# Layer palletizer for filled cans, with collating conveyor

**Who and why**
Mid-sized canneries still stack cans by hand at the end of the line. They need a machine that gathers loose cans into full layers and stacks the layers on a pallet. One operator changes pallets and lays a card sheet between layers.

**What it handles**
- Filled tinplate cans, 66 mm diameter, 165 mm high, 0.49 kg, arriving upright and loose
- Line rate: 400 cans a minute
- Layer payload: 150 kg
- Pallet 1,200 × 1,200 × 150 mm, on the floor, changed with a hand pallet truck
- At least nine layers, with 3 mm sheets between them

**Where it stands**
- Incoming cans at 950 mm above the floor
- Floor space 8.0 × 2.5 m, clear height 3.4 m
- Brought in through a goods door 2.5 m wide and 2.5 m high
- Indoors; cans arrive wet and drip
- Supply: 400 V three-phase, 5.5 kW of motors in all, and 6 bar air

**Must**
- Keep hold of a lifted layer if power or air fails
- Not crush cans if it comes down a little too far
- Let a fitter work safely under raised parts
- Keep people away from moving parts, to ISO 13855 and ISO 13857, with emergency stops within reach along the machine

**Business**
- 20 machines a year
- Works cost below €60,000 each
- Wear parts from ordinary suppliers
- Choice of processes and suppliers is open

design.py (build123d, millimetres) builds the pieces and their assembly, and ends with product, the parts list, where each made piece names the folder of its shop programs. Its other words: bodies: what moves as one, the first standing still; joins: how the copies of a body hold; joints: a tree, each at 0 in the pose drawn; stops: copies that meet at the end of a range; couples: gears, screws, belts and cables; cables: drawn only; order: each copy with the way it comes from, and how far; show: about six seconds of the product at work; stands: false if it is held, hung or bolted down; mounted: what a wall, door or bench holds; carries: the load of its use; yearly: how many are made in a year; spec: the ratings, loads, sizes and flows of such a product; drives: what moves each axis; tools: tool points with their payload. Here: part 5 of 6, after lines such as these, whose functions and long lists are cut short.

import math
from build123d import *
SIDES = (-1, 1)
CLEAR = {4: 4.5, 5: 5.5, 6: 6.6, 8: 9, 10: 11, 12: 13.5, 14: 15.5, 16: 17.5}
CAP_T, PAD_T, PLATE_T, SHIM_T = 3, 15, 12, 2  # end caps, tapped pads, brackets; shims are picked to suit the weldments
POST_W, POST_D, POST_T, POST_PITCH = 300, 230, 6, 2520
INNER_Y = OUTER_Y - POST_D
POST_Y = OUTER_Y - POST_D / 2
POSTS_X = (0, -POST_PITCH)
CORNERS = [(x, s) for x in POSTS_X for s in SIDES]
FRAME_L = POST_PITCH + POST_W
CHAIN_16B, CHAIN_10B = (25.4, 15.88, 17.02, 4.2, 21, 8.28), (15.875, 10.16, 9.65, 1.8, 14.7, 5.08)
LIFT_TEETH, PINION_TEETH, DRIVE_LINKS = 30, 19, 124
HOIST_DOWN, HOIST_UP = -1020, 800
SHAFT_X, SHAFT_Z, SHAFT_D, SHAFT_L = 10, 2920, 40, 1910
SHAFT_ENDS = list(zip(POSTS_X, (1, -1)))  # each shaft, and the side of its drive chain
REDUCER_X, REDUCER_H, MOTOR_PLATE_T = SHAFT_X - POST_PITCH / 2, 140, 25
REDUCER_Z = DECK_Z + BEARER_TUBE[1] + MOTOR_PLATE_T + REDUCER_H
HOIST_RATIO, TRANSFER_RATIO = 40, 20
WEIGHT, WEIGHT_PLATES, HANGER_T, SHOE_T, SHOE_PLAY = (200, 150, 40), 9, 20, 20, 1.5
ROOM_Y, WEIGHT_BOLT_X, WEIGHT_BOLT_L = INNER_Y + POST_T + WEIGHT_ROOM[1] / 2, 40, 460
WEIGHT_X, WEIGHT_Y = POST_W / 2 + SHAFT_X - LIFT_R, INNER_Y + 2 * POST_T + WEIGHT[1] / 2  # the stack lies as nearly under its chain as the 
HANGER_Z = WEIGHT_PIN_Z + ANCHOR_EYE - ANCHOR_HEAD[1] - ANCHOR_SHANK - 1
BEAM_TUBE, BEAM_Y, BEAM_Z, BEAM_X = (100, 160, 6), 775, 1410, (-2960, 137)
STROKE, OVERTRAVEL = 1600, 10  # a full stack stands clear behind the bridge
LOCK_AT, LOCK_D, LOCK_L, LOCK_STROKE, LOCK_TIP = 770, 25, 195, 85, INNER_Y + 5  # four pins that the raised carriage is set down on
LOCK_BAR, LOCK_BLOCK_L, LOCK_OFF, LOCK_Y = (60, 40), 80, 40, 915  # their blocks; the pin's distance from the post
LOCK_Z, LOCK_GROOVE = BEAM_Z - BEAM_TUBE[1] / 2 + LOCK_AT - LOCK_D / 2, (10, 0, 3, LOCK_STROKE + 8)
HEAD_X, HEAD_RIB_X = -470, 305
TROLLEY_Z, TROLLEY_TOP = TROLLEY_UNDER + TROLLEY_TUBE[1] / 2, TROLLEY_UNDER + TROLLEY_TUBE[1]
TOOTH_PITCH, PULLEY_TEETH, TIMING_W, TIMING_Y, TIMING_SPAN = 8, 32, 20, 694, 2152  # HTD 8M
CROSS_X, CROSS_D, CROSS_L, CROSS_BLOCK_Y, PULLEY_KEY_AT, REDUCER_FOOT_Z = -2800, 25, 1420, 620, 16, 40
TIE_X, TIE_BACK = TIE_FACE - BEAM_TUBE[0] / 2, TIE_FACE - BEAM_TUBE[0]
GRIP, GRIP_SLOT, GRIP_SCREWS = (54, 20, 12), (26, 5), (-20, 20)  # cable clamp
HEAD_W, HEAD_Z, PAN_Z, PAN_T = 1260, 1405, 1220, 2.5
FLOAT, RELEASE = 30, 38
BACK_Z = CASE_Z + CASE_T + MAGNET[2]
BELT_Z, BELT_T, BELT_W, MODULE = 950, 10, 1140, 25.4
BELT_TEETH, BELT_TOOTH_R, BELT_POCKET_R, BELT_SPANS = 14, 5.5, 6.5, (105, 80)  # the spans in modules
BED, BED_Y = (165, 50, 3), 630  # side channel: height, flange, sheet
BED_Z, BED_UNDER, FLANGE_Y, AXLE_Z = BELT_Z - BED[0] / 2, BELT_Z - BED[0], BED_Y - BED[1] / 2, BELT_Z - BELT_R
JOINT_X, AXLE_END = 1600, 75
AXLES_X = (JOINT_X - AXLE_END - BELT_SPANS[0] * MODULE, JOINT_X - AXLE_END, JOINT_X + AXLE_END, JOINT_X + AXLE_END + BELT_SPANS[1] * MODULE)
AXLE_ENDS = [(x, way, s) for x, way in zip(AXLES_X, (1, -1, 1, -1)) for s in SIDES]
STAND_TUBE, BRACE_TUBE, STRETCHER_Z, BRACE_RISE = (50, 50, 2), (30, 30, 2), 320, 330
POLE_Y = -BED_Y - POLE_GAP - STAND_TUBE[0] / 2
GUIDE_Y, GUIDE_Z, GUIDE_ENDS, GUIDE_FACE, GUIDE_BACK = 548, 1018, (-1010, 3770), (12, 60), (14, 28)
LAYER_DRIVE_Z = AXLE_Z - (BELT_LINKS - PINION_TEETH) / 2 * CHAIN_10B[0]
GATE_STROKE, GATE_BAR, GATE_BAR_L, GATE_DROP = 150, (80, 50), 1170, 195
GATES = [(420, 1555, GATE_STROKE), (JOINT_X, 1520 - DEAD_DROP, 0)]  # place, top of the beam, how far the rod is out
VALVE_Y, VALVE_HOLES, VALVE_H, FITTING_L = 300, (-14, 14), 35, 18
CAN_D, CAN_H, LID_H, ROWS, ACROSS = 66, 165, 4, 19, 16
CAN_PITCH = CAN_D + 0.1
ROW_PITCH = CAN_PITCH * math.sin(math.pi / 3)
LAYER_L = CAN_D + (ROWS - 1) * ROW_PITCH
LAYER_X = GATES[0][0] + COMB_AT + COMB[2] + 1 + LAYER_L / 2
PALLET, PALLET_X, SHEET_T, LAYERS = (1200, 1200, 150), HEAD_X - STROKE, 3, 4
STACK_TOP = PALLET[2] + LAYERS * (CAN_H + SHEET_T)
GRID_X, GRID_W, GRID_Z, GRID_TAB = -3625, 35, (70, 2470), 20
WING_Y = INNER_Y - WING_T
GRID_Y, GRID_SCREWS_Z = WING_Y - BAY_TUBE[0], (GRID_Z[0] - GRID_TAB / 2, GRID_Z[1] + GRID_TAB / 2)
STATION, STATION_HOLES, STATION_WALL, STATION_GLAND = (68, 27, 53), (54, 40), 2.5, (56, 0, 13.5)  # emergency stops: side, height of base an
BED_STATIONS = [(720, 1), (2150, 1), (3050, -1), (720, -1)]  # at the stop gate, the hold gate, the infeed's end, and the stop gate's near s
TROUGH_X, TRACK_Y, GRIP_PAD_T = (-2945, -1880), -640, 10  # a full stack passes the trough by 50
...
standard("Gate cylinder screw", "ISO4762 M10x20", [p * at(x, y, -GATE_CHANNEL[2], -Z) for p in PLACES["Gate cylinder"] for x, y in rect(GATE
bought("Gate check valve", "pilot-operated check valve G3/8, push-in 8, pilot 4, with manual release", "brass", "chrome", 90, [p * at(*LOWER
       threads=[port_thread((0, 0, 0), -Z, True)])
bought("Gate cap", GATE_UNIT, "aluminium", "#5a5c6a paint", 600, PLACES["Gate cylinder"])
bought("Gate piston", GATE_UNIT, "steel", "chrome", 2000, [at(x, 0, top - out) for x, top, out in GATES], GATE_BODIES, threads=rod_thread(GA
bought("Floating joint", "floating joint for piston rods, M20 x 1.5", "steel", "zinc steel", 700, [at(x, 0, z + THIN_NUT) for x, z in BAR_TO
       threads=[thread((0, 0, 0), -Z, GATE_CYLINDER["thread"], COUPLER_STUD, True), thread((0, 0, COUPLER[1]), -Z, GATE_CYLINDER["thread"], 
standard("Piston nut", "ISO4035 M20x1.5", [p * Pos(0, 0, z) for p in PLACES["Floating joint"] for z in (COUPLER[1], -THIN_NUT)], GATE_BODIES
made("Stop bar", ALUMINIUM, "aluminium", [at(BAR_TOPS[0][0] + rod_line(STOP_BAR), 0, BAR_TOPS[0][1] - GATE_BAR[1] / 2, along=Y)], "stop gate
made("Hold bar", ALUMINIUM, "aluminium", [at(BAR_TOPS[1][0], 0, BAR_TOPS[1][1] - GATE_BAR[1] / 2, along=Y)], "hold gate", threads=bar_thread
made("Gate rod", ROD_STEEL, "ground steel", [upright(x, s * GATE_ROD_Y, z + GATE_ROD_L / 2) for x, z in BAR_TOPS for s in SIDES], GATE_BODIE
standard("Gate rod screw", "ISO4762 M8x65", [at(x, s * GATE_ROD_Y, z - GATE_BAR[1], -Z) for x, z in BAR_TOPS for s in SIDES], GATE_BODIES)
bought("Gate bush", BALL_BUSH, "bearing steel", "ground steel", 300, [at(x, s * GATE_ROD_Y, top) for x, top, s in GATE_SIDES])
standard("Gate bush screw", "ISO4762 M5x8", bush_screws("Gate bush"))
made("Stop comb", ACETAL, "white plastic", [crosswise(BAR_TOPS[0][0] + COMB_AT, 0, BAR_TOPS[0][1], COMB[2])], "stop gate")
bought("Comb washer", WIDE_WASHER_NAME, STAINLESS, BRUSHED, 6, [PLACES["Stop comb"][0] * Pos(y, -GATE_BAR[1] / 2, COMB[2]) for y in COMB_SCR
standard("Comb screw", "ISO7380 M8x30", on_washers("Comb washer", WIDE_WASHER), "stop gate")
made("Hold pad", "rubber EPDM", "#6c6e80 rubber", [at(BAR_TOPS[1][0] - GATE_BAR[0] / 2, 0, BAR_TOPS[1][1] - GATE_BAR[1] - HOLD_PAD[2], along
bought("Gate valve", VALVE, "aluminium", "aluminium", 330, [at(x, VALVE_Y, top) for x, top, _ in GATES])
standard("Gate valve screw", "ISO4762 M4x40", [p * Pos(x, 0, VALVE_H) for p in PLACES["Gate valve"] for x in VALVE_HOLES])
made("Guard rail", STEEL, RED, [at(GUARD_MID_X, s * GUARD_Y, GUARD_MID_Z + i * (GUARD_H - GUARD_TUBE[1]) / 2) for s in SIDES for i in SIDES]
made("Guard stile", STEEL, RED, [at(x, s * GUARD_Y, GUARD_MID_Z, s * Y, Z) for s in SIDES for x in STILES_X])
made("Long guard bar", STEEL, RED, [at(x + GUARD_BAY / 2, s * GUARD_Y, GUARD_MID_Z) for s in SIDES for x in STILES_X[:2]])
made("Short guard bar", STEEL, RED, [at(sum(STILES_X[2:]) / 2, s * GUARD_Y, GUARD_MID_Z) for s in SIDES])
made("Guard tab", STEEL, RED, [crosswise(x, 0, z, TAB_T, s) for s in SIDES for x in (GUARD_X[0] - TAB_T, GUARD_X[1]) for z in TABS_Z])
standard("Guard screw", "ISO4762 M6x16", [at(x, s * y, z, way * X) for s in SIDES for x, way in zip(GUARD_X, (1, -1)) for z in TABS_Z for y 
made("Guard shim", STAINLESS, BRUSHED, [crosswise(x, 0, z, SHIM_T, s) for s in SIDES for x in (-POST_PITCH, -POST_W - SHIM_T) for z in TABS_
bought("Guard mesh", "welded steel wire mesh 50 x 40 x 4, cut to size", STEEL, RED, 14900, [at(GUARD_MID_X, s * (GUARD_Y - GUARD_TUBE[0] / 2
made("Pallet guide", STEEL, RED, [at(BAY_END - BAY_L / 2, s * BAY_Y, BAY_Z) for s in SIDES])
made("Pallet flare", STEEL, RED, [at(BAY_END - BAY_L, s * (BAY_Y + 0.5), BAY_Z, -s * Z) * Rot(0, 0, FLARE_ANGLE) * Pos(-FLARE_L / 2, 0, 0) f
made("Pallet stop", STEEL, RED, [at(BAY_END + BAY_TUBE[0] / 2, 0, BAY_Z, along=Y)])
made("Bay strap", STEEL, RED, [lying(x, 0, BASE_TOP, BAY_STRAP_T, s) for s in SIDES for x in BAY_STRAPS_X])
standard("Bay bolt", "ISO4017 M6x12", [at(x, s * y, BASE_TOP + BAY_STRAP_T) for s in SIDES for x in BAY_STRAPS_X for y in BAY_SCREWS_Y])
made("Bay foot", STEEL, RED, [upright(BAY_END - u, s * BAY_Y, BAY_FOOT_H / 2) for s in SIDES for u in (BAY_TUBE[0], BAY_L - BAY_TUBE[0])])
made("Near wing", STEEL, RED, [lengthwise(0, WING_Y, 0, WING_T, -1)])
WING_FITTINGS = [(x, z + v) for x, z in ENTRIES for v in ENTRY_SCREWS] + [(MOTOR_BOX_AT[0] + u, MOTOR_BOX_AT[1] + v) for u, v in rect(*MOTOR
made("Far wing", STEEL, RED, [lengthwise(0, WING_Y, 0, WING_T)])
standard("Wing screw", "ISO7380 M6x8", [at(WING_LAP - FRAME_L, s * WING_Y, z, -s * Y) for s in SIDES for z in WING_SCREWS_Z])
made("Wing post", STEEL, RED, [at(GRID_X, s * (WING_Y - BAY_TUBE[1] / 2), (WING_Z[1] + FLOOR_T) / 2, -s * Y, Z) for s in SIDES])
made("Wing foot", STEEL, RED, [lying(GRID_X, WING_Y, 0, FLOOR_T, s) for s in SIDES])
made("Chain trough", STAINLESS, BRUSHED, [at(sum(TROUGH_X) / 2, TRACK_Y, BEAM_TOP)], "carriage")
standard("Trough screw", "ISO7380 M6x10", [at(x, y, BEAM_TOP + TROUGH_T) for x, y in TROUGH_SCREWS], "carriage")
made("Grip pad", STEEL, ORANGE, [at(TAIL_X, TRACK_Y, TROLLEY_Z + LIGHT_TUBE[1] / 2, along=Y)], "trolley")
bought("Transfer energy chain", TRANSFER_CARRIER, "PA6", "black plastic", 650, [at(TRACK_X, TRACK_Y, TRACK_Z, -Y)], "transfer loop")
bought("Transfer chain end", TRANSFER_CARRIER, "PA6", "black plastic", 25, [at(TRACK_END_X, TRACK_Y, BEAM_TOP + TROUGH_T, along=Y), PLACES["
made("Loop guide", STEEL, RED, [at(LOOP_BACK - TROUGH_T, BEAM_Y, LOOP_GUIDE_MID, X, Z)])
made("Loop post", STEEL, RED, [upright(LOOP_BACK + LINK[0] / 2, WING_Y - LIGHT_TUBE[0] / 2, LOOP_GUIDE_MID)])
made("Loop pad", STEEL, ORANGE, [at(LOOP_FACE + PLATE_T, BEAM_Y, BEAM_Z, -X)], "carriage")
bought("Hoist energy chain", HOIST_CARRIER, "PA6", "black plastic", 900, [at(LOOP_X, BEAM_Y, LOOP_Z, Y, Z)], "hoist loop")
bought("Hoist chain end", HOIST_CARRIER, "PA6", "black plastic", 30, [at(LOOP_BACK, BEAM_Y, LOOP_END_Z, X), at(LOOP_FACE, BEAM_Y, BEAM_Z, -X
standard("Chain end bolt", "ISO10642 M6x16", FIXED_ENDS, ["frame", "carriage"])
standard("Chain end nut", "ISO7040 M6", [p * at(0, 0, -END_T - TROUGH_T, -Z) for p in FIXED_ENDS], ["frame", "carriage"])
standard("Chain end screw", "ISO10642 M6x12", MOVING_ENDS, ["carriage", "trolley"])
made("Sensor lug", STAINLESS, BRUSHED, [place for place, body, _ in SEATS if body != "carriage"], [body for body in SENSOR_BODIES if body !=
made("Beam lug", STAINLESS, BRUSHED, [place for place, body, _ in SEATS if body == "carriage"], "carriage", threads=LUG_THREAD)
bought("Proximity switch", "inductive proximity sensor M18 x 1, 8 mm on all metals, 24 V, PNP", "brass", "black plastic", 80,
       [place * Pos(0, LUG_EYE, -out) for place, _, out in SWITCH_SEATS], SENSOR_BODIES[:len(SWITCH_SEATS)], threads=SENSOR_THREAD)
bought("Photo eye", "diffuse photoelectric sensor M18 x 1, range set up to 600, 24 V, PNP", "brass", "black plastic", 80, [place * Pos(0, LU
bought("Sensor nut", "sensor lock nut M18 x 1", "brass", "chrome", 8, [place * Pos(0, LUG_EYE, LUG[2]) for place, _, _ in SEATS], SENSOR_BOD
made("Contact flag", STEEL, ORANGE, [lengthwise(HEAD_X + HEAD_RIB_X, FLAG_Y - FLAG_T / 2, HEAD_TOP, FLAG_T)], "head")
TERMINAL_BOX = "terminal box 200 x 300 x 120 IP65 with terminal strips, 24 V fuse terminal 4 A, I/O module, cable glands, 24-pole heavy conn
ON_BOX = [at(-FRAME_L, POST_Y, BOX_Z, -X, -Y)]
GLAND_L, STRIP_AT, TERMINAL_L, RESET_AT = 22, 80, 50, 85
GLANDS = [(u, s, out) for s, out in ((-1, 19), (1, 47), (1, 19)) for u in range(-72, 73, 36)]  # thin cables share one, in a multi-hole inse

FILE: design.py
def make_terminal_box():
    x, y, h = BOX[0] / 2, BOX[1] / 2, BOX[2]
    glands = [rod((u, s * (y - 2), out), s * Y, 26, GLAND_L + 2) for u, s, out in GLANDS]
    return unit([rounded(block(-x, x, -y, y, 0, h), Axis.Z, 6), *glands],
                [block(2 - x, x - 2, 2 - y, y - 2, 4, h), *[rod((u, s * (y - 2), out), s * Y, 17, GLAND_L + 2) for u, s, out in GLANDS], *[rod((u, v, 0), Z, CLEAR[6], 4) for u, v in rect(*BOX_HOLES)]])


bought("Terminal box", TERMINAL_BOX, "steel", "light grey paint", 3000, ON_BOX)
standard("Box screw", "ISO4762 M6x10", [ON_BOX[0] * Pos(u, v, 4) for u, v in rect(*BOX_HOLES)])


def make_terminal_strip():
    return unit([block(-88, 88, -17, 17, 4, 11), *[block(u - 3.8, u + 3.8, -TERMINAL_L / 2, TERMINAL_L / 2, 11, 52) for u in range(-80, 81, 8)]])  # on 35 mm rail


bought("Terminal strip", TERMINAL_BOX, "PA6", "grey plastic", 400, [ON_BOX[0] * Pos(0, s * STRIP_AT, 0) for s in SIDES])


def make_io_module():
    return unit([block(-75, 75, -35, 35, 4, 70)])


bought("IO module", TERMINAL_BOX, "PC", "dark grey plastic", 380, ON_BOX)


def make_heavy_connector():
    return unit([rounded(block(-BOX[0] / 2 - 30, -BOX[0] / 2, -70, 70, 35, 85), Axis.X, 6)], [block(-BOX[0] / 2 - 30, -BOX[0] / 2 - 12, -55, 55, 43, 77)])


bought("Heavy connector", TERMINAL_BOX, "aluminium", "grey paint", 350, ON_BOX)


def make_box_lid():
    return unit([rounded(block(-BOX[0] / 2, BOX[0] / 2, -BOX[1] / 2, BOX[1] / 2, BOX[2], BOX[2] + 2), Axis.Z, 6)], [rod((0, y, BOX[2]), Z, 22, 2) for y in (0, RESET_AT)])


bought("Box lid", TERMINAL_BOX, "steel", "light grey paint", 900, ON_BOX)


def make_stop_button():
    return unit([block(-15, 15, -20, 20, BOX[2] - 42, BOX[2]), rod((0, 0, BOX[2]), Z, 22, 22), rod((0, 0, BOX[2] + 22), Z, 40, 14)])


bought("Stop button", TERMINAL_BOX, "PA6", "red plastic", 80, ON_BOX)


def make_reset_button():
    return unit([block(-15, 15, -20, 20, BOX[2] - 42, BOX[2]), rod((0, 0, BOX[2]), Z, 22, 14), rod((0, 0, BOX[2] + 2), Z, 29, 10)])


bought("Reset button", TERMINAL_BOX, "PA6", "blue plastic", 50, [ON_BOX[0] * Pos(0, RESET_AT, 0)])


def make_motor_box():
    """Its sockets point down, and its glands stand through the wing."""
    x, y, h = MOTOR_BOX[0] / 2, MOTOR_BOX[1] / 2, MOTOR_BOX[2]
    ways = [part for u in MOTOR_WAYS for part in (rod((u, y, h / 2), Y, 26, GLAND_L), rod((u, 0, 0), -Z, 23, GLAND_L / 2))]
    return unit([rounded(block(-x, x, -y, y, 0, h - 15), Axis.Z, 6), rounded(block(-x - 1, x + 1, -y - 1, y + 1, h - 15, h), Axis.Z, 7), *ways], [rod((u, v, 0), Z, 6, 10) for u, v in rect(*MOTOR_BOX_HOLES)])


bought("Motor box", "EMC connector box 200 x 150 x 90 IP65, 400 V: four M23 power sockets and, behind a steel partition, two screened M23 encoder sockets", "steel", "light grey paint", 2800,
       [at(MOTOR_BOX_AT[0], INNER_Y, MOTOR_BOX_AT[1], Y)], threads=[thread((u, v, 0), Z, 6, 10) for u, v in rect(*MOTOR_BOX_HOLES)])


def make_cable_entry():
    # The slit inserts that close it round the lines are left out
    x, y, h = ENTRY[0] / 2, ENTRY[1] / 2, ENTRY[2]
    return unit([rounded(block(-x - 12, x + 12, -y - 24, y + 24, 0, h), Axis.Z, 8)], [rounded(block(-x, x, -y, y, 0, h), Axis.Z, 4), *[rod((0, v, 0), Z, 6, h) for v in ENTRY_SCREWS]])


bought("Cable entry", "split cable entry frame 50 x 170 with rubber grommet inserts and threaded bushes", "PA6", "black plastic", 150, [at(x, INNER_Y, z, Y) for x, z in ENTRIES],
       threads=[thread((0, v, 0), Z, 6, ENTRY[2]) for v in ENTRY_SCREWS])
standard("Fitting screw", "ISO7380 M6x10", [at(x, WING_Y, z, -Y) for x, z in WING_FITTINGS])

STOP_STATION = "emergency stop station 68 x 68 with two glands, 40 mm head, 2 NC, 24 V"


def station_shell(z0, z1, inset=0):
    half = STATION[0] / 2 - inset
    return rounded(block(-half, half, -half, half, z0, z1), Axis.Z, 6 - inset)


def make_stop_station():
    x, _, z = STATION_GLAND
    return unit([station_shell(0, STATION[1]), rod((-x, 0, z), X, 20, 2 * x)], [station_shell(STATION_WALL, STATION[1], STATION_WALL), *[rod((u, v, 0), Z, CLEAR[4], STATION_WALL) for u, v in rect(*STATION_HOLES)]])


bought("Stop station", STOP_STATION, "ABS", "grey plastic", 80, [at(x, s * BED_Y, BED_Z, s * Y) for x, s in BED_STATIONS] + [at(-FRAME_L, -POST_Y, BOX_Z, -X, Z)])
standard("Station screw", "ISO4762 M4x8", [p * Pos(u, v, STATION_WALL) for p in PLACES["Stop station"] for u, v in rect(*STATION_HOLES)])


def make_station_lid():
    return unit([station_shell(*STATION[1:])], [station_shell(STATION[1], STATION[2] - STATION_WALL, STATION_WALL), rod((0, 0, 0), Z, 22, STATION[2])])


bought("Station lid", STOP_STATION, "ABS", "yellow plastic", 40, PLACES["Stop station"])


def make_station_button():
    top = STATION[2]
    return unit([block(-15, 15, -20, 20, 8, top - STATION_WALL), rod((0, 0, 8), Z, 22, top + 12), rod((0, 0, top), Z, 29.5, 11), rod((0, 0, top + 20), Z, 40, 19)])


bought("Station button", STOP_STATION, "PA6", "red plastic", 50, PLACES["Stop station"])


def make_air_unit():
    """Bracket, shut-off valve, dump valve, filter-regulator with bowl, knob and gauge, the gates' regulator, and three push-in outlets."""
    regulators = [rod((15, 25, 40), Y, 36, 50), rod((15, 0, 76), Z, 42, 22), rod((-27, -25, 40), -Y, 30, 45), rod((-27, 0, 76), Z, 32, 18)]
    return unit([block(-75, 75, -35, 15, 0, 4), block(-45, 45, -25, 25, 4, 76), rod((15, -125, 40), Y, 44, 100), *regulators,
                 block(-40, -14, 25, 70, 25, 55), rod((-75, 0, 45), X, 20, 30), *[rod((45, 0, z), X, 16, FITTING_L) for z in AIR_PORTS]], [rod((u, v, 0), Z, CLEAR[6], 4) for u, v in AIR_HOLES])


bought("Air unit", "air inlet unit G1/2: lockable shut-off valve, dump valve 24 V, filter-regulator with gauge and pressure switch, second regulator locked at 1.5 bar",
       "aluminium", "aluminium", 1600, [at(-FRAME_L, POST_Y, AIR_Z, -X, -Y)])
standard("Air unit screw", "ISO4017 M6x10", [PLACES["Air unit"][0] * Pos(u, v, 4) for u, v in AIR_HOLES])

EARTHED, EARTH_BARREL = ["frame", "frame", "carriage"], (18.4, 0, 2.8)


def make_earth_lug():
    """It lies on bare metal: the paint is masked round its screw."""
    return unit([rod((0, 0, 0), Z, 12, 1), block(0, 12.8, -2.4, 2.4, 0, 1), rod(EARTH_BARREL, -X, 5.5, 6.2)], [rod((0, 0, 0), Z, 6.4, 1), rod(EARTH_BARREL, -X, 3.5, 5)])


bought("Earth lug", "bare earth ring lug M6 for 4 mm2", "copper", "tin", 2,
       [at(-FRAME_L, *POST_EARTH, -X, -Z), at(AXLES_X[0] + STAND_EARTH_X, BED_Y - BED[1], LAYER_DRIVE_Z, Y, -Z), at(TIE_BACK, TIE_EARTH_Y, BEAM_Z, -X, Y)], EARTHED)
standard("Earth screw", "ISO4017 M6x8", [p * Pos(0, 0, 1) for p in PLACES["Earth lug"]], EARTHED)


def make_cable_clamp():
    (w, t, h), (slot, depth) = GRIP, GRIP_SLOT
    return unit([rounded(block(-w / 2, w / 2, -t / 2, t / 2, 0, h), Axis.Z, 4)], [block(-slot / 2, slot / 2, -t, t, 0, depth), *[rod((u, 0, 0), Z, CLEAR[6], h) for u in GRIP_SCREWS]])


bought("Cable clamp", "strain relief cable clamp, rubber-lined, for a row of 5 mm leads", "PA6", "black plastic", 12, [PLACES["Strike pad"][0] * Pos(0, 0, PAD_T)], "carriage")
standard("Cable clamp screw", "ISO4762 M6x20", [p * Pos(u, 0, GRIP[2]) for p in PLACES["Cable clamp"] for u in GRIP_SCREWS], "carriage")


def make_light_grid():
    """It lies along x with its window up and a tab at each end."""
    (low, high), half = GRID_Z, GRID_W / 2
    return unit([rounded(block(low, high, -half, half, 0, GRID_W), Axis.X, 4), block(low - GRID_TAB, high + GRID_TAB, -12, 12, 0, 3)],
                [block(low + 5, high - 5, -9, 9, GRID_W - 1, GRID_W), *[rod((z, 0, 0), Z, CLEAR[5], 3) for z in GRID_SCREWS_Z]])


bought("Light grid", "safety light curtain receiver, type 4, 14 mm resolution, 2400 high, 30 ms, 24 V", "aluminium", "yellow paint", 3600, [at(GRID_X, GRID_Y, 0, -Y, Z)])


def make_grid_sender():
    return make_light_grid()


bought("Grid sender", "safety light curtain sender, type 4, 14 mm resolution, 2400 high, 24 V", "aluminium", "yellow paint", 3600, [at(GRID_X, -GRID_Y, 0, Y, Z)])
standard("Grid screw", "ISO4762 M5x10", [at(GRID_X, s * (GRID_Y - 3), z, -s * Y) for s in SIDES for z in GRID_SCREWS_Z])



def nested(rows, half_width=lambda row: GUIDE_Y):
    """Centres of cans in staggered rows, from x = 0."""
    spots = [(row, (k - ACROSS / 2 + 0.25 + row % 2 / 2) * CAN_PITCH) for row in range(rows) for k in range(ACROSS)]
    return [(CAN_D / 2 + row * ROW_PITCH, y) for row, y in spots if abs(y) < half_width(row)]


def cans(spots):
    return Compound([rod((x, y, 0), Z, CAN_D, CAN_H - LID_H) for x, y in spots])


def lids(spots):
    return Compound([rod((x, y, CAN_H - LID_H), Z, CAN_D, LID_H) for x, y in spots])


LAYER, QUEUE, STRAYS = nested(ROWS), nested(8, lambda row: 680 - 85 * row), [(2595, -55), (2750, 35), (3120, 300), (3690, -513)]
CAN, YELLOW, TIN, CAN_GRAMS, LID_GRAMS = "filled tinplate cans 66 x 165", "#e3bb2a paint", "#f4f3f8 paint", 475, 15
CAN_LAYERS = LAYERS * ["pallet"] + ["layer"]


def make_can_layer():
    return cans(LAYER)


bought("Can layer", CAN + ", a layer of 304", "water", YELLOW, len(LAYER) * CAN_GRAMS,
       [at(PALLET_X - LAYER_L / 2, 0, PALLET[2] + k * (CAN_H + SHEET_T)) for k in range(LAYERS)] + [at(LAYER_X - LAYER_L / 2, 0, BELT_Z)], CAN_LAYERS, prop=True)


def make_layer_lids():
    return lids(LAYER)


bought("Layer lids", CAN + ", a layer of 304", "water", TIN, len(LAYER) * LID_GRAMS, PLACES["Can layer"], CAN_LAYERS, prop=True)


def make_can_queue():
    return cans(QUEUE)


bought("Can queue", CAN + ", waiting", "water", YELLOW, len(QUEUE) * CAN_GRAMS, [at(LAYER_X + LAYER_L / 2 + 2, 0, BELT_Z)], "queue", prop=True)


def make_queue_lids():
    return lids(QUEUE)


bought("Queue lids", CAN + ", waiting", "water", TIN, len(QUEUE) * LID_GRAMS, PLACES["Can queue"], "queue", prop=True)


def make_can_pair():
    return cans(STRAYS[:2])


bought("Can pair", CAN + ", arriving", "water", YELLOW, 2 * CAN_GRAMS, [at(0, 0, BELT_Z)], "pair", prop=True)


def make_pair_lids():
    return lids(STRAYS[:2])


bought("Pair lids", CAN + ", arriving", "water", TIN, 2 * LID_GRAMS, PLACES["Can pair"], "pair", prop=True)


def make_late_can():
    return cans([(0, 0)])


bought("Late can", CAN + ", the last", "water", YELLOW, CAN_GRAMS, [at(x, y, BELT_Z) for x, y in STRAYS[2:]], ["feed", "carry"], prop=True)


def make_late_lid():
    return lids([(0, 0)])


bought("Late lid", CAN + ", the last", "water", TIN, LID_GRAMS, PLACES["Late can"], ["feed", "carry"], prop=True)


def make_layer_sheet():
    return plate(rect(1120, 1120), SHEET_T)


bought("Layer sheet", "card layer sheet 1120 x 1120", "card", "#d9c3a0 paint", 1500, [at(PALLET_X, 0, PALLET[2] + CAN_H + k * (CAN_H + SHEET_T)) for k in range(LAYERS)], "pallet", prop=True)


def make_pallet():
    x, y, h = PALLET[0] / 2, PALLET[1] / 2, PALLET[2]
    return unit([block(-x, x, v - 45, v + 45, 0, h - 22) for v in (45 - y, 0, y - 45)] + [block(u - 60, u + 60, -y, y, h - 22, h) for u in range(-540, 541, 135)])


bought("Pallet", "wooden pallet 1200 x 1200 x 150", "pine", "pine", 32000, [at(PALLET_X, 0, 0)], "pallet", prop=True)


# Joins: MAG fillet welds on steel, TIG on stainless (309L filler to steel); mesh, deck, wings and dead plate are stitched, the pan's studs are spot welded

def every(*names):
    return [copy for name in names for copy in of(name)]


def shared(parts, onto, how="weld"):
    """Pairs from two lists of copies: the longer is shared out evenly over the shorter."""
    parts, onto = (of(one) if isinstance(one, str) else one for one in (parts, onto))
    n = max(len(parts), len(onto))
    return [[parts[k * len(parts) // n], onto[k * len(onto) // n], how] for k in range(n)]


def across(parts, onto, how="weld"):
    return [[a, b, how] for a in parts for b in onto]


BASE_BEAMS, POSTS = every("Near base beam", "Far base beam"), every("Near front post", "Far front post", "Near rear post", "Far rear post")
TIES, LEG_PLATES, CROSS_TUBES, WINGS = of("Stand tie"), of("Leg plate"), every("Trolley cross tube", "Trolley tail tube"), every("Near wing", "Far wing")
LUGS = of("Sensor lug")[:2] + of("Beam lug") + of("Sensor lug")[2:]
STAND_LEGS, SENSORS = every("Tied leg", "Stand leg"), every("Proximity switch", "Photo eye")
BELT_SHAFTS = ["Layer shaft-1", "Tail shaft-1", "Infeed shaft-1", "Tail shaft-2"]
STACKED = ["Pallet-1", *[of(name)[k] for k in range(LAYERS) for name in ("Can layer", "Layer lids", "Layer sheet")]]

WELDS = [
    ("Floor plate", BASE_BEAMS), ("Base cap", BASE_BEAMS), ("Post seat", 2 * BASE_BEAMS), (every("Buffer pedestal", "Leg pad"), ["Base cross beam-2"]),
    ("Pedestal foot", BASE_BEAMS), ("Rear pedestal", "Pedestal foot"), ("Pedestal cap", every("Buffer pedestal", "Rear pedestal")),
    ("Post foot", POSTS), ("Post cap", POSTS), ("Post lip", POSTS), ("Lock block", POSTS), (LUGS[:2], "Far rear post"),
    ("Top cap", "Top beam"), ("Top seat", 2 * of("Top beam")), ("Top seat", "Top cross beam"), ("Deck sheet", "Top beam"), ("Bearing shelf", "Top cross beam"),
    ("Shelf gusset", "Bearing shelf"), ("Shelf gusset", "Top cross beam"), ("Bearing arm", "Top cross beam"), ("Arm sleeve", "Bearing arm"), ("Arm cap", "Bearing arm"), ("Motor plate", "Deck bearer"),
    ("Rider bracket", of("Deck bearer")[::-1]), ("Wing post", WINGS), ("Wing foot", "Wing post"), ("Loop post", every("Far wing", "Loop guide")), ("Loop pad", ["Carriage cap-4"]),
    *[(name, "Carriage beam") for name in ("Carriage cap", "Carriage tie", "Slider pad", "Cheek pad", "Stop lug", "Idler pad")], ("Drive pad", "Carriage tie"), (LUGS[2:4], ["Carriage beam-2"]),
    ("Slider back", "Slider cheek"), ("Slider shelf", "Slider back"), ("Slider shelf", "Slider cheek"), ("Slider gusset", "Slider back"), ("Slider gusset", "Slider shelf"),
    ("Trolley shoe", CROSS_TUBES[:2]), ("Hanger lug", CROSS_TUBES[:2]), ("Clamp hanger", CROSS_TUBES[1:2]), (LUGS[4:5], CROSS_TUBES[:1]), ("Clamp foot", "Clamp hanger"), ("Grip pad", "Trolley tail tube"),
    ("Switch dog", ["Trolley long side-2"]),
    ("Head bridge", "Head cross tube"), ("Pan strap", every("Head end tube", "Head side tube")), ("Contact flag", ["Head cross tube-2"]), ("Hanger sleeve", "Head cross tube"), ("Pan stud", "Stripper pan"),
    ("Head half tube", "Head bridge"), ("Head half tube", "Head side tube"), (of("Head sleeve")[:8], "Head cross tube"), (of("Head sleeve")[8:], "Head half tube"),
    (every("Long rib", "Short rib", "Tie rib", "Magnet boss"), "Magnet back"), ("Short rib", "Long rib"),
    (STAND_LEGS[:4], 2 * of("Stretcher")), (STAND_LEGS[4:], TIES[2:]), ("Stand spine", TIES[:2]), ("Stand brace", STAND_LEGS[2:4]), ("Leg plate", STAND_LEGS + of("Stand brace")),
    ("Leg sole", STAND_LEGS + of("Pole")), ("Gearmotor plate", ["Tied leg-2"]), (LUGS[5:6], "Near layer side"), (LUGS[6:8], "Far layer side"), ("Dead plate ear", "Dead plate bar"), ("Dead plate", "Dead plate bar"),
    ("Leg sleeve", every("Tied leg", "Stretcher") + 3 * of("Pole")), ("Axle collar", "Belt axle"), ("Axle collar", BELT_SHAFTS),
    ("Gate upright", "Gate foot"), ("Upright rib", "Gate foot"), ("Upright rib", "Gate upright"), ("Gate end", "Gate beam"), ("Gate gusset", "Gate end"), ("Gate gusset", "Gate beam"),
    ("Guard mesh", "Guard rail"), ("Guard mesh", "Guard stile"), ("Guard tab", [of("Guard stile")[k] for k in (0, 3, 4, 7)]), (LUGS[8:], ["Guard mesh-1"]),
    ("Long guard bar", [of("Guard stile")[k] for k in (0, 1, 1, 2, 4, 5, 5, 6)]), ("Short guard bar", [of("Guard stile")[k] for k in (2, 3, 6, 7)]),
    ("Pallet guide", "Pallet stop"), ("Bay strap", "Pallet guide"), ("Bay foot", "Pallet guide"), ("Pallet flare", "Pallet guide"),
]
RUNGS = [  # members that are welded in between two others
    (of("Base cross beam"), BASE_BEAMS), (every("Top cross beam", "Deck bearer"), every("Top beam", "Deck sheet")), (of("Buffer pad"), of("Deck bearer")), (of("Bridge tube"), every("Bridge end", "Strike pad")),
    (of("Trolley long side"), CROSS_TUBES[:2]), (of("Trolley short side"), CROSS_TUBES[1:]), (every("Head end tube", "Head cross tube"), of("Head side tube")), (TIES[:2], of("Stretcher")),
    (every("Tie rib", "Magnet boss"), of("Long rib")), *[(of("Guard stile", k, 2), of("Guard rail", k, 2)) for k in range(2)],
]
JOINS = [
    *[join for pair in WELDS for join in shared(*pair)], *[join for pair in RUNGS for join in across(*pair)],
    *across(of("Magnet bar"), every("Magnet back", "Magnet case"), "glue"), ["Hold pad-1", "Hold bar-1", "glue"], ["Torque bush-1", "Torque arm-1", "press"],
    *shared("Base plug", BASE_BEAMS, "snap"), *across(of("Conduit tie"), every("Pole", "Conduit"), "tie"),
    *shared(STACKED[1::3], STACKED[:-1:3], "rests"), *shared(STACKED[3::3], STACKED[2::3], "rests"),
]


# Motion

def slide(name, on, moves, place, axis, low, high, **more):
    return {"name": name, "type": "slide", "on": on, "moves": moves, "at": list(place), "axis": list(axis), "range": [low, high], **more}


def hinge(body, on, place, axis):
    return {"name": body, "type": "hinge", "on": on, "moves": body, "at": list(place), "axis": list(axis)}


def stops(joint, ends, *pairs):
    return [{"joint": joint, "at": end, "between": list(pair)} for end, pair in zip(ends, pairs)]


FEED, PICK, CLEARING = HEAD_X - LAYER_X, BELT_Z + CAN_H - PAN_Z, 400  # the layer's way to the head, the head's way to the lids, the lift over the end stop
SET_DOWN, GAP = STACK_TOP - BELT_Z, -round(LAYER_L) - FEED  # the hold gate opens a gap behind the layer; the stop gate closes in it, and the next cans run up to the comb
GATE_PASSED, GATE_SHUT, PAIR_RUN = -1200, -1400, -160  # the feed at which the stop gate starts to close, and is shut; the arriving cans' way on to the queue
ON_BELT = {"feed": 0, "carry": 0, "queue": 0, "pair": 0, "layer": 0}
LAYER_LIFTED = {"stop gate": GATE_STROKE, "feed": FEED, "queue": GAP, "hoist": PICK + CLEARING, "layer": CLEARING}
TRANSFER_RANGE = (-STROKE - OVERTRAVEL, OVERTRAVEL)
JOINTS = [
    # Over the conveyor the controller ends the hoist's way down at the lids; its whole range is free over the empty pallet bay
    slide("hoist", "frame", "carriage", (BEAM_MID, 0, BEAM_Z), Z, HOIST_DOWN, HOIST_UP, after={**ON_BELT, "transfer": -STROKE}),
    slide("transfer", "carriage", "trolley", (HEAD_X, 0, TROLLEY_Z), X, *TRANSFER_RANGE, after=ON_BELT),
    slide("float", "trolley", "head", (HEAD_X, 0, HEAD_Z), Z, 0, FLOAT, holds_by="load"),
    slide("release", "head", "magnet", (HEAD_X, 0, BACK_Z), Z, 0, RELEASE),
    *[slide(body, "frame", body, (x, 0, top), Z, out - GATE_STROKE, out) for body, (x, top, out) in zip(GATE_BODIES, GATES)],
    *[slide(body, "frame", body, (x - POST_W / 2, s * WEIGHT_Y, HANGER_Z), Z, -HOIST_UP, -HOIST_DOWN) for body, (x, s) in zip(WEIGHTS, CORNERS)],
    *[hinge(body, "frame", (x + SHAFT_X, 0, SHAFT_Z), -Y) for body, x in zip(HOIST_SHAFTS, POSTS_X)],
    hinge("hoist output", "frame", (REDUCER_X, 0, REDUCER_Z), -Y),
    hinge("hoist rotor", "frame", (REDUCER_X, 0, REDUCER_Z), X),
    hinge("cross shaft", "carriage", (CROSS_X, 0, BEAM_Z), Y),
    hinge("transfer rotor", "carriage", (CROSS_X, 0, BEAM_Z), Z),
    *[hinge(body, "carriage", (IDLER_X, s * TIMING_Y, BEAM_Z), Y) for body, s in zip(("near idler", "far idler"), SIDES)],
    *[hinge(body, "frame", (x, 0, AXLE_Z), -Y) for body, x in zip(AXLES, AXLES_X)],
    hinge("layer drive", "frame", (AXLES_X[0], 0, LAYER_DRIVE_Z), -Y),
    *[slide(body, "frame", body, (x, s * LOCK_Y, LOCK_Z), -s * Y, 0, LOCK_STROKE, after={**ON_BELT, "hoist": HOIST_UP}, holds_by=[knob, pin])
      for body, (x, s), knob, pin in zip(LOCKS, LOCK_SEATS, LOCK_KNOBS, of("Lock pin"))],
    slide("hoist loop", "frame", "hoist loop", (LOOP_X, BEAM_Y, LOOP_Z), Z, HOIST_DOWN / 2, HOIST_UP / 2),
    slide("transfer loop", "carriage", "transfer loop", (TRACK_X, TRACK_Y, TRACK_Z), X, *(end / 2 for end in TRANSFER_RANGE)),
    slide("pallet", "frame", "pallet", (PALLET_X, 0, 0), -X, 0, 2300, loose=True),
    slide("feed", "frame", "feed", (*STRAYS[2], BELT_Z), X, FEED, 0, loose=True, after={"stop gate": GATE_STROKE}),
    slide("carry", "feed", "carry", (*STRAYS[3], BELT_Z), X, -STROKE, 0, loose=True, after=LAYER_LIFTED),
    slide("layer", "carry", "layer", (LAYER_X, 0, BELT_Z), Z, SET_DOWN, CLEARING, loose=True, after={"stop gate": GATE_STROKE, "feed": FEED, "queue": GAP, "carry": -STROKE}),
    slide("queue", "feed", "queue", (JOINT_X, 0, BELT_Z), X, 0, GAP, loose=True, after={"stop gate": GATE_STROKE, "feed": FEED}),
    slide("pair", "feed", "pair", (*STRAYS[0], BELT_Z), X, PAIR_RUN, 0, loose=True),
]
STOPS = [
    *stops("hoist", (HOIST_DOWN, HOIST_UP), ("Carriage beam-1", "Hoist buffer-1"), ("Strike pad-1", "Hoist buffer-5")),
    *stops("transfer", TRANSFER_RANGE, ("Trolley shoe-3", "Transfer buffer-2"), ("Trolley shoe-1", "Transfer buffer-1")),
    *stops("float", (0, FLOAT), ("Hanger disc-1", "Hanger bush-1"), ("Float sleeve-1", "Hanger bush-1")),
    *stops("release", (0, RELEASE), ("Release rod-1", "Release cylinder-1"), ("Release rod-1", "Release cap-1")),
    *stops("stop gate", (0, GATE_STROKE), ("Gate piston-1", "Gate cylinder-1"), ("Gate piston-1", "Gate cap-1")),
    *stops("hold gate", (-GATE_STROKE, 0), ("Gate piston-2", "Gate cylinder-2"), ("Gate piston-2", "Gate cap-2")),
    *[stop for body, *pair in zip(LOCKS, of("Lock pin"), LOCK_KNOBS) for stop in stops(body, (0, LOCK_STROKE), pair, pair)],
]
COUPLES = [
    *[{"follows": body, "drive": "hoist", "ratio": -1, "cable": True} for body in WEIGHTS],
    {"follows": "front shaft", "drive": "hoist", "ratio": 360 / (LIFT_TEETH * CHAIN_16B[0]), "cable": True},
    {"follows": "hoist output", "drive": "front shaft", "ratio": LIFT_TEETH / PINION_TEETH, "between": ["Motor sprocket-1", "Drive sprocket-1"], "belt": "Drive chain-1"},
    {"follows": "rear shaft", "drive": "hoist output", "ratio": PINION_TEETH / LIFT_TEETH, "between": ["Drive sprocket-2", "Motor sprocket-2"], "belt": "Drive chain-2"},
    {"follows": "hoist rotor", "drive": "hoist output", "ratio": HOIST_RATIO, "between": ["Hoist rotor-1", "Hoist output-1"], "unit": True},
    *[{"follows": f"{axis} loop", "drive": axis, "ratio": 0.5, "cable": True} for axis in ("hoist", "transfer")],
    {"follows": "cross shaft", "drive": "transfer", "ratio": 360 / (PULLEY_TEETH * TOOTH_PITCH), "between": ["Drive pulley-1", "Belt clamp-1"], "belt": "Transfer belt-1"},
    {"follows": "transfer rotor", "drive": "cross shaft", "ratio": TRANSFER_RATIO, "between": ["Transfer rotor-1", "Transfer output-1"], "unit": True},
    {"follows": "near idler", "drive": "cross shaft", "between": ["Idler pulley-1", "Drive pulley-1"], "belt": "Transfer belt-1"},
    {"follows": "far idler", "drive": "cross shaft", "between": ["Idler pulley-2", "Drive pulley-2"], "belt": "Transfer belt-2"},
    {"follows": "layer head", "drive": "layer drive", "between": ["Belt sprocket-1", "Belt sprocket-2"], "belt": "Belt chain-1"},
    *[{"follows": AXLES[k + 1], "drive": AXLES[k], "between": list(pair), "belt": belt}
      for k, belt in zip((0, 2), every("Layer belt", "Infeed belt")) for pair in zip(of("Belt wheel", k + 1, 4), of("Belt wheel", k, 4))],
]
DRIVES = [
    {"joint": "hoist", "by": ["Hoist stator-1", "Hoist rotor-1"], "rated": 9000, "peak": 18000, "speed": 300, "brake": True},
    {"joint": "transfer", "by": ["Transfer stator-1", "Transfer rotor-1"], "rated": 1400, "peak": 2800, "speed": 500, "brake": True},
    {"joint": "release", "by": ["Release cylinder-1", "Release rod-1"], "rated": 11300, "peak": 11300, "speed": 100},
    *[{"joint": body, "by": [f"Gate cylinder-{k}", f"Gate piston-{k}"], "rated": 680, "peak": 750, "speed": 200} for k, body in enumerate(GATE_BODIES, 1)],
    *[{"joint": body, "by": [f"Belt gearmotor-{k}", f"Worm wheel-{k}"], "rated": 165, "peak": 300, "speed": 168} for k, body in enumerate(BELT_OUTPUTS, 1)],
]


def belts(run):
    """Both belts have run so many millimetres along X, negative toward the head."""
    return {joint: -360 * run / (BELT_TEETH * MODULE) for joint in BELT_OUTPUTS}


SHOW = [
    {"move": {"hold gate": -GATE_STROKE, "stop gate": GATE_STROKE}, "seconds": 0.5},
    {"move": {"feed": -GAP, "queue": GAP, **belts(-GAP)}, "seconds": 0.5, "steady": True},
    {"move": {"hold gate": 0}, "seconds": 0.3},
    {"move": {"feed": GATE_PASSED, **belts(GATE_PASSED)}, "seconds": 0.8, "steady": True},
    {"move": {"feed": GATE_SHUT, "stop gate": 0, **belts(GATE_SHUT)}, "seconds": 0.2, "steady": True},
    {"move": {"feed": FEED, **belts(FEED)}, "seconds": 0.1, "steady": True},
    {"move": {"hoist": PICK}, "seconds": 0.4},
    {"move": {"hoist": PICK - FLOAT / 2, "float": FLOAT / 2}, "seconds": 0.1},
    {"move": {"hoist": PICK, "float": 0}, "seconds": 0.1},
    {"move": {"hoist": PICK + CLEARING, "layer": CLEARING}, "seconds": 0.7},
    {"move": {"transfer": -STROKE, "carry": -STROKE, "pair": PAIR_RUN, **belts(FEED - STROKE)}, "seconds": 1.2},
    {"move": {"hoist": PICK + SET_DOWN, "layer": SET_DOWN}, "seconds": 0.8},
    {"move": {"release": RELEASE}, "seconds": 0.2},
    {"move": {"hoist": 500}, "seconds": 0.7},
    {"move": {"hoist": 0, "transfer": 0, "release": 0}, "seconds": 1.1},
]


# Order of assembly

OWN, WOUND = "along its own axis", "wound"


def place_of(copy):
    name, _, number = copy.rpartition("-")
    return PLACES[name][int(number) - 1]


def steps(*rows, k=0, n=1):
    """A row is (what, way, travel): a piece's k-th of n shares or a list of copies, and a direction, a path, OWN or WOUND."""
    out = []
    for what, way, *rest in rows:
        copies, travel = of(what, k, n) if isinstance(what, str) else what, rest[0] if rest else 100
        more = {"aside": rest[1]} if rest[1:] else {}
        if way is WOUND:
            out += [{"put": [copy], "in_place": WOUND} for copy in copies]
        elif way is OWN:
            axes = [tuple(round(c) for c in place_of(copy).z_axis.direction) for copy in copies]
            out += [{"put": [copy for copy, own in zip(copies, axes) if own == axis], "from": list(axis), "travel": travel, **more} for axis in dict.fromkeys(axes)]
        elif isinstance(way, list):
            out.append({"put": copies, "path": [list(move) for move in way]})
        else:
            out.append({"put": copies, "from": list(way), "travel": travel, **more})
    return out


def group(name, way, travel, *rows, k=0, n=1):
    """What is built aside from these rows, and then put in."""
    return [*bench(name, *rows, k=k, n=n), *steps((["@" + name], way, travel))]


def bench(name, *rows, k=0, n=1):
    return [{"group": name, "steps": steps(*rows, k=k, n=n)}]


def inside_bed(copies, out, shift=0, leave=-250):
    """Rows for nuts and bolts that are led in under the bed's flanges, side by side."""
    rows = []
    for s in SIDES:
        side = [copy for copy in copies if place_of(copy).position.Y * s > 0]
        if side:
            rows.append((side, [out * place_of(side[0]).z_axis.direction, *[shift * X] * (shift != 0), -70 * s * Y, leave * Z]))
    return rows


def base_order():
    return [
        *steps((every("Floor plate", "Pedestal foot"), Z), ("Rear pedestal", Z), (BASE_BEAMS, Z), ("Base cross beam", Z, 150), ("Base cap", Z, 150), (every("Post seat", "Buffer pedestal", "Leg pad"), Z),
               ("Pedestal cap", Z), (of("Hoist buffer")[:4], Z), ("Base plug", OWN)),
        *group("bay", Z, 200, ("Pallet stop", Z), ("Pallet guide", Z), ("Pallet flare", -X), ("Bay strap", Z), ("Bay foot", -Z)), *steps(("Bay bolt", Z)),
    ]


def stand_order():
    soles, nuts, feet, sleeves = of("Leg sole"), of("Foot nut"), of("Levelling foot"), of("Leg sleeve")
    return [
        *group("stand", [25 * X, 400 * Z], 0, ("Stand spine", Z), (TIES[:2], Z), ("Stretcher", Z), (STAND_LEGS[:4], Z, 400), ("Stand brace", -X), ("Gearmotor plate", -Y), (LEG_PLATES[:4] + LEG_PLATES[6:], Z),
               (sleeves[:4], OWN), (soles[:4], -Z), (nuts[:4], -Z), (feet[:4], -Z)),
        *group("trestle", Z, 400, (TIES[2:], Z), (STAND_LEGS[4:], X), (LEG_PLATES[4:6], Z), (soles[4:6], -Z), (nuts[4:6], -Z), (feet[4:6], -Z)),
        *steps(("Leg tie bolt", [200 * X, 120 * Z])),
        *bench("pole", ("Pole", Z), (sleeves[4:], -Y), (soles[6:], -Z), (nuts[6:], -Z), (feet[6:], -Z), ("Conduit", X), ("Conduit tie", WOUND)),
    ]


def axle_order(k):
    wheels = [([wheel], -Y, 1200) for wheel in of("Belt wheel", k, 4)[::-1]]
    collars = [([collar], s * Y, 300) for collar, s in zip(of("Axle collar", k, 4), SIDES)]
    sprocket = [(["Belt key-1"], Z), (["Belt sprocket-1"], Y), (["Belt set screw-1"], Z)] if k == 0 else []
    return group(AXLES[k] + " axle", [100 * Y, 200 * Z], 0, ([BELT_SHAFTS[k]], Z), ("Belt axle", -Y, 1400), *collars, *wheels, ("Wheel set screw", Z), *sprocket, k=k, n=4)

def bed_order():
    strips = [(list(parts), Z) for parts in zip(every("Layer carrier", "Infeed carrier"), every("Layer strip", "Infeed strip"))]
    bearings = [(list(parts), s * Y, 200) for parts, (_, _, s) in zip(zip(of("Bracket bearing"), of("Bracket seal"), of("Bracket ring")), AXLE_ENDS)]
    return [
        *steps((every("Near layer side", "Near infeed side"), Z), (every("Bed spacer", "Return rod"), Y)),
        *[step for k in range(4) for step in axle_order(k)],
        *steps((["Splice plate-1"], Y)), *group("dead plate", Y, 100, ("Dead plate bar", Z), ("Dead plate ear", X), ("Dead plate", Z)), *steps((["Splice plate-2"], Y)),
        *steps((every("Far layer side", "Far infeed side"), Y, 250), (LUGS[5:8], Z), ("Bed bolt", OWN), ("Splice bolt", OWN), *inside_bed(of("Leg bolt"), 20), *bearings, ("Bracket bolt", OWN), *inside_bed(of("Bracket nut"), 20),
               ("Bracket grub screw", Z), *strips, ("Strip screw", -Z, 200), ("Dead plate washer", OWN), ("Dead plate screw", OWN),
               ("Pole spacer", -Y), (["@pole"], -Y), (every("Pole bolt", "Pole tie bolt"), -Y, 150), *inside_bed(of("Pole nut")[:2], 20), (["Pole nut-3"], Y)),
        *group("layer gearmotor", -Y, 100, (["Belt gearmotor-1", "Worm wheel-1"], Z)),
        *steps(("Gearmotor washer", Y), ("Gearmotor bolt", Y), k=0, n=2),
        *group("stub", Y, 200, ("Stub shaft", Z), (of("Belt key", 1, 2), -Z), (["Belt sprocket-2"], Y), (["Belt set screw-2"], -Z)),
        *steps(("Torque plate", Y), ("Torque plate bolt", Y), ("Torque post", Y), (["Belt key-2"], Z)),
        *group("infeed gearmotor", Y, 200, (["Belt gearmotor-2", "Worm wheel-2"], Z), ("Torque arm", -Y), ("Torque bush", Y), (of("Gearmotor washer", 1, 2), -Y), (of("Gearmotor bolt", 1, 2), -Y)),
        *steps(("Torque washer", Y), ("Torque bolt", Y), ("Worm set screw", OWN),
               ("Guide post", Z), *inside_bed(of("Guide post bolt"), 21, leave=200), ("Standoff", Z)),
        *[step for k, s in enumerate(SIDES) for step in group(f"side guide {k + 1}", -s * Y, 100, ([of("Guide face")[k], of("Guide holder")[k]], Z), ("Guide splice", s * Y), ("Guide splice screw", s * Y), ("Guide pin", s * Y), k=k, n=2)],
        *steps((of("Star knob")[:len(GUIDE_KNOBS)], Z), ("End stop", Z), ("End stop bolt", Z, 150), *inside_bed(of("End stop nut"), 22, leave=-160)),
    ]


def gate_order(k):
    uprights = [step for i in (2 * k, 2 * k + 1) for step in group(f"upright {i + 1}", Z, 200, ("Gate foot", Z), ("Gate upright", Z), ("Upright rib", Z, 600),
                                                                   ("Gate shoe", Z, 400), ("Shoe washer", OWN), ("Shoe screw", OWN), ("Gate plunger", OWN), k=i, n=4)]
    cylinder, nuts = [of(name)[k] for name in ("Gate cylinder", "Gate cap", "Gate piston")], of("Gate foot nut", k, 2)
    tool = [(["Hold pad-1"], -Z)] if k else [(["Stop comb-1"], X), (of("Comb washer"), X), (of("Comb screw"), X)]
    return [
        *uprights, *steps(("Gate foot screw", Z), *inside_bed(nuts[::2], 15, -60), *inside_bed(nuts[1::2], 15, 60), k=k, n=2),
        *bench(GATE_BODIES[k] + " bar", ([every("Stop bar", "Hold bar")[k]], Z), ("Gate rod", Z), ("Gate rod screw", -Z), *tool, k=k, n=2),
        *group(GATE_BODIES[k] + " beam", Z, 600, ("Gate beam", Z), ("Gate end", Z, 200), ("Gate gusset", -Z, 200), (cylinder, Z, 450), ("Gate cylinder screw", -Z), ("Gate bush", Z), ("Gate bush screw", Z),
               ("Gate check valve", Y), ("Gate valve", Z), ("Gate valve screw", Z), (of("Piston nut", 2 * k, 4), -Z), ("Floating joint", -Z), (of("Piston nut", 2 * k + 1, 4), -Z),
               ([f"@{GATE_BODIES[k]} bar"], -Z, 400), k=k, n=2),
        *steps(("Upright washer", OWN), ("Upright screw", OWN), k=k, n=2),
    ]


def post_order(k):
    s = CORNERS[k][1]
    out = 300 * s * Y
    shoes = [([shoe], [(SHOE_T + 5) * Z, -40 * i * X, out]) for shoe, i in zip(of("Weight shoe", k, 4), 2 * SIDES)]
    sole, *plates, hanger = [([one], [-WEIGHT_X * X, out]) for name in ("Weight sole", "Weight plate", "Weight hanger") for one in of(name, k, 4)]
    guide = [of("Hoist rail")[k], of("Hoist block")[k]]
    return [
        *group(f"post {k + 1}", s * Y, 300, ([POSTS[k]], Z), ("Post lip", s * Y), ("Post foot", -Z), ("Post cap", Z), ("Lock block", -X), *[(LUGS[:2], X)] * (k == 3),
               (guide, X), ("Hoist rail screw", X, 100, {guide[1]: [0, 0, -80]}), k=k, n=4),
        *steps(("Foot bolt", Z, 50), sole, *shoes[:2], *plates, *shoes[2:], hanger, ("Weight lock nut", s * Y, 300), ([of("Chain anchor")[k]], [150 * Z, out]),
               ("Weight bolt", [WEIGHT_BOLT_L * Z, out]), ("Weight nut", [40 * Z, out]), ("Lock pin", s * Y, 200), ([LOCK_KNOBS[k]], -Z), k=k, n=4),
    ]


def slider_order(k):
    s = CORNERS[k][1]
    return [
        *group(f"slider {k + 1}", X, 110, ("Slider back", Z), ("Slider cheek", -s * Y), ("Slider shelf", Z), ("Slider gusset", s * Y), k=k, n=4),
        *steps(("Hoist block screw", X), ("Slider shim", Z, 200), ("Slider washer", OWN, 40), ("Slider screw", OWN, 40), (of("Anchor nut", k, 8), Z), (of("Chain anchor", 4 + k, 8), Z), (of("Anchor nut", 4 + k, 8), [-55 * Z, 100 * X]), k=k, n=4),
    ]


def carriage_order():
    gearmotor = every("Transfer reducer", "Transfer output", "Transfer motor", "Transfer stator", "Transfer rotor", "Transfer brake", "Transfer encoder")
    ends = [row for k, s in enumerate(SIDES) for row in (([of("Cross bearing")[k], of("Cross ring")[k]], s * Y, 150), ([of("Cross key")[2 * k]], Z), ([of("Drive pulley")[k]], s * Y))]
    guides = [([of("Transfer rail")[k], *of("Transfer block")[k::2]], Z) for k in range(2)]
    idlers = [([of("Idler hub")[k], of("Idler pulley")[k]], -s * Y) for k, s in enumerate(SIDES)]
    return [
        *group("carriage frame", -X, 3100, ("Carriage beam", Z), (every("Carriage tie", "Slider pad", "Cheek pad", "Idler pad"), Z, 200), (every("Carriage cap", "Stop lug", "Drive pad") + LUGS[2:4], Z, 200),
               ("Loop pad", -X), *guides, ("Transfer rail screw", Z), ("Transfer buffer", OWN, 30), *idlers, ("Idler bolt", OWN)),
        *[step for k in range(4) for step in slider_order(k)],
        *group("transfer drive", Z, 300, ("Cross shaft", Z), (["Cross key-2"], Z), (gearmotor, Y, 800), *ends, ("Pulley set screw", Z),
               *[([grub], [5 * X, -40 * s * Y, 100 * X]) for grub, s in zip(of("Cross grub screw"), SIDES)]),
        *steps(("Drive pad washer", X), ("Drive pad screw", X), ("Transfer belt", WOUND)),
    ]


def head_order():
    return [
        *bench("magnet plate", ("Magnet back", Z), ("Long rib", Z), (every("Magnet boss", "Short rib", "Tie rib"), Z), ("Magnet rod", Z), ("Magnet rod screw", -Z), ("Magnet bar", -Z), ("Magnet case", -Z)),
        *bench("pan", ("Stripper pan", Z), ("Pan stud", Z), (of("Stud nut", 0, 2), Z)),
        *group("magnetic head", Z, 1500, ("Head bridge", Z), (every("Head cross tube", "Head half tube"), Z), ("Head side tube", Z), ("Head end tube", Z), ("Pan strap", -Z), (every("Contact flag", "Head sleeve", "Hanger sleeve"), Z),
               ("Hanger rod", Z), (of("Hanger disc", 1, 2), -Z), ("Hanger screw", -Z), ("Float sleeve", Z, 200), ("Sleeve set screw", X), (every("Release cylinder", "Release cap", "Release rod"), Z, 300), ("Release screw", -Z),
               ("Head valve", Z), ("Head valve screw", Z), ("Magnet bush", Z), ("Magnet bush screw", Z), ("Release nut", -Z), (["@magnet plate"], -Z, 300), (["@pan"], -Z, 300), (of("Stud nut", 1, 2), Z),
               ("Head skirt", -Z, 200), ("Pan screw", OWN)),
        *group("trolley frame", [350 * Z, -400 * X, 900 * Z], 0, (CROSS_TUBES, Z), (every("Trolley long side", "Trolley short side", "Hanger lug", "Grip pad"), Z), (every("Trolley shoe", "Clamp hanger") + LUGS[4:5], -Z), ("Clamp foot", -Z),
               ("Switch dog", Y), ("Hanger bush", Z), ("Hanger bush screw", Z)),
        *steps(("Transfer block screw", Z), (of("Hanger disc", 0, 2), Z), ("Disc screw", Z), ("Belt clamp", -Z, 20), ("Clamp screw", -Z)),
        *steps(("Bridge cheek", Z, 200)), *group("bridge", Z, 200, ("Bridge tube", Z), (every("Bridge end", "Strike pad"), Z)),
        *steps(("Cheek screw", OWN), ("Cable clamp", OWN), ("Cable clamp screw", OWN), ("Earth lug", OWN), ("Earth screw", OWN)),
        *steps(("Chain trough", Z), ("Trough screw", Z), (every("Transfer energy chain", "Transfer chain end"), [20 * Z, -520 * X, 300 * Z])),
        *steps(("Chain end bolt", Z), ("Chain end nut", -Z, 300), ("Chain end screw", Z), k=1, n=2),
    ]


def shaft_order(k):
    s = SHAFT_ENDS[k][1]
    pillows = [list(pair) for pair in zip(of("Pillow block", k, 2), of("Pillow ring", k, 2))]
    sprockets = of("Lift sprocket", k, 2)
    return group(HOIST_SHAFTS[k] + " set", Z, 300, ("Hoist shaft", Z), (pillows[2], Y, 1000), ("Drive key", Z), ("Drive sprocket", s * Y, 900), (pillows[1], -Y, 300), (pillows[3], Y, 300),
                 (pillows[0], -Y, 200), (pillows[4], Y, 200), ("Hoist key", Z), (sprockets[:1], -Y), (sprockets[1:], Y), ("Sprocket set screw", Z, 150), ("Pillow grub screw", Z), k=k, n=2)


def top_order():
    gearmotor = every("Hoist reducer", "Hoist output", "Hoist motor", "Hoist stator", "Hoist rotor", "Hoist brake", "Hoist encoder")
    nuts = of("Pillow nut")
    by_pole = [nut for nut in nuts if abs(place_of(nut).position.Y - POLE_Y) < STAND_TUBE[0]]
    return [
        *group("top frame", Z, 600, ("Top beam", Z), (every("Top cross beam", "Deck bearer"), Z, 200), (every("Top cap", "Buffer pad"), Z, 200), (every("Top seat", "Deck sheet"), -Z),
               (every("Shelf gusset", "Bearing arm", "Motor plate", "Rider bracket"), Z, 200), (every("Bearing shelf", "Arm sleeve", "Arm cap"), Z), (of("Hoist buffer")[4:], -Z)),
        *steps(*[(part, -Z, 50) for k in range(4) for part in (of("Cap bolt", k, 4)[:5], of("Cap bolt", k, 4)[5:])], ("Riser", Z)), *shaft_order(0), *shaft_order(1),
        *steps(("Pillow washer", Z), (every("Shelf bolt", "Arm bolt"), Z, 250), (by_pole, [-40 * Z, 100 * Y, 280 * X, 300 * Z]), ([nut for nut in nuts if nut not in by_pole], [-40 * Z, 280 * X, 300 * Z]),
               ("Chain rider", Z), ("Rider bolt", OWN), ("Rider washer", OWN), ("Rider nut", OWN), (gearmotor, Z, 400), ("Reducer screw", Z, 50), ("Motor sprocket", OWN), ("Motor set screw", Z),
               ("Drive chain", WOUND), ("Lift chain", WOUND), ("Carriage chain", WOUND), ("Weight chain", WOUND)),
    ]


def guard_order(k):
    s = SIDES[k]
    screws = [(of("Guard screw", 2 * k + i, 4), [80 * way, -200 * s * Y, -700 * way]) for i, way in enumerate((X, -X))]
    return [
        *group(f"guard {k + 1}", s * Y, 300, ("Guard rail", Z), ("Guard stile", s * Y), ("Long guard bar", s * Y), ("Short guard bar", s * Y), ("Guard mesh", -s * Y), ("Guard tab", -s * Y),
               *[(LUGS[8:], -Y)] * (k == 0), k=k, n=2),
        *steps(("Guard shim", s * Y, 200), *screws, k=k, n=2),
    ]


def wing_order(k):
    s = SIDES[k]
    fittings = [(of("Loop post"), -Y), (of("Loop guide"), -Y), (every("Motor box", "Cable entry"), Y), (of("Fitting screw"), -Y)] * (s > 0)
    return [
        *group(f"wing {k + 1}", -X, 700, ("Wing foot", Z), ("Wing post", Z), ([WINGS[k]], s * Y), *fittings, ([every("Grid sender", "Light grid")[k]], -s * Y), ("Grid screw", -s * Y), k=k, n=2),
        *steps(("Wing screw", -s * Y, 400), k=k, n=2),
    ]


def sensor_order(k):
    return steps(("Sensor nut", OWN, 80), ([SENSORS[k]], OWN, 100), k=k, n=len(LUGS))


ORDER = [
    *base_order(), *stand_order(), *bed_order(), *gate_order(0), *gate_order(1), *steps((every("Belt chain", "Layer belt", "Infeed belt"), WOUND)),
    *[step for k in range(4) for step in post_order(k)], *carriage_order(), *head_order(), *top_order(),
    *[step for k in range(len(LUGS) - 1) for step in sensor_order(k)], *steps(("Post cover", OWN), ("Cover screw", OWN)), *guard_order(0), *guard_order(1), *sensor_order(len(LUGS) - 1),
    *steps((every("Terminal box", "Terminal strip", "IO module", "Heavy connector"), -X), ("Box screw", -X, 150),
           (every("Box lid", "Stop button", "Reset button"), -X), ("Air unit", -X), ("Air unit screw", -X)),
    *wing_order(0), *wing_order(1), *steps((every("Hoist energy chain", "Hoist chain end"), Z, 900)),
    *steps(("Chain end bolt", X), ("Chain end nut", -X), ("Chain end screw", -X), k=0, n=2),
    *steps(("Stop station", OWN), ("Station screw", OWN), *[(list(parts), OWN) for parts in zip(of("Station lid"), of("Station button"))]),
    *group("stack", -X, 2300, ("Pallet", Z), *[row for k in range(1, len(STACKED), 3) for row in ((STACKED[k:k + 2], Z), ([STACKED[k + 2]], Z))]),
    *steps(([of("Can layer")[-1], of("Layer lids")[-1]], X, 3500), (every("Can queue", "Queue lids"), X, 2400), (every("Can pair", "Pair lids", "Late can", "Late lid"), Z, 200)),
]


# Cables and hoses

CABLE, HOSE, SLEEVING, EARTH = "black rubber", "#2a7fd0 plastic", "white plastic", "#8fb820 plastic"
LANE, TRUNK_Y, BED_LANE_Y, DROP_Z = 12, INNER_Y - 15, BED_Y + 15, 700
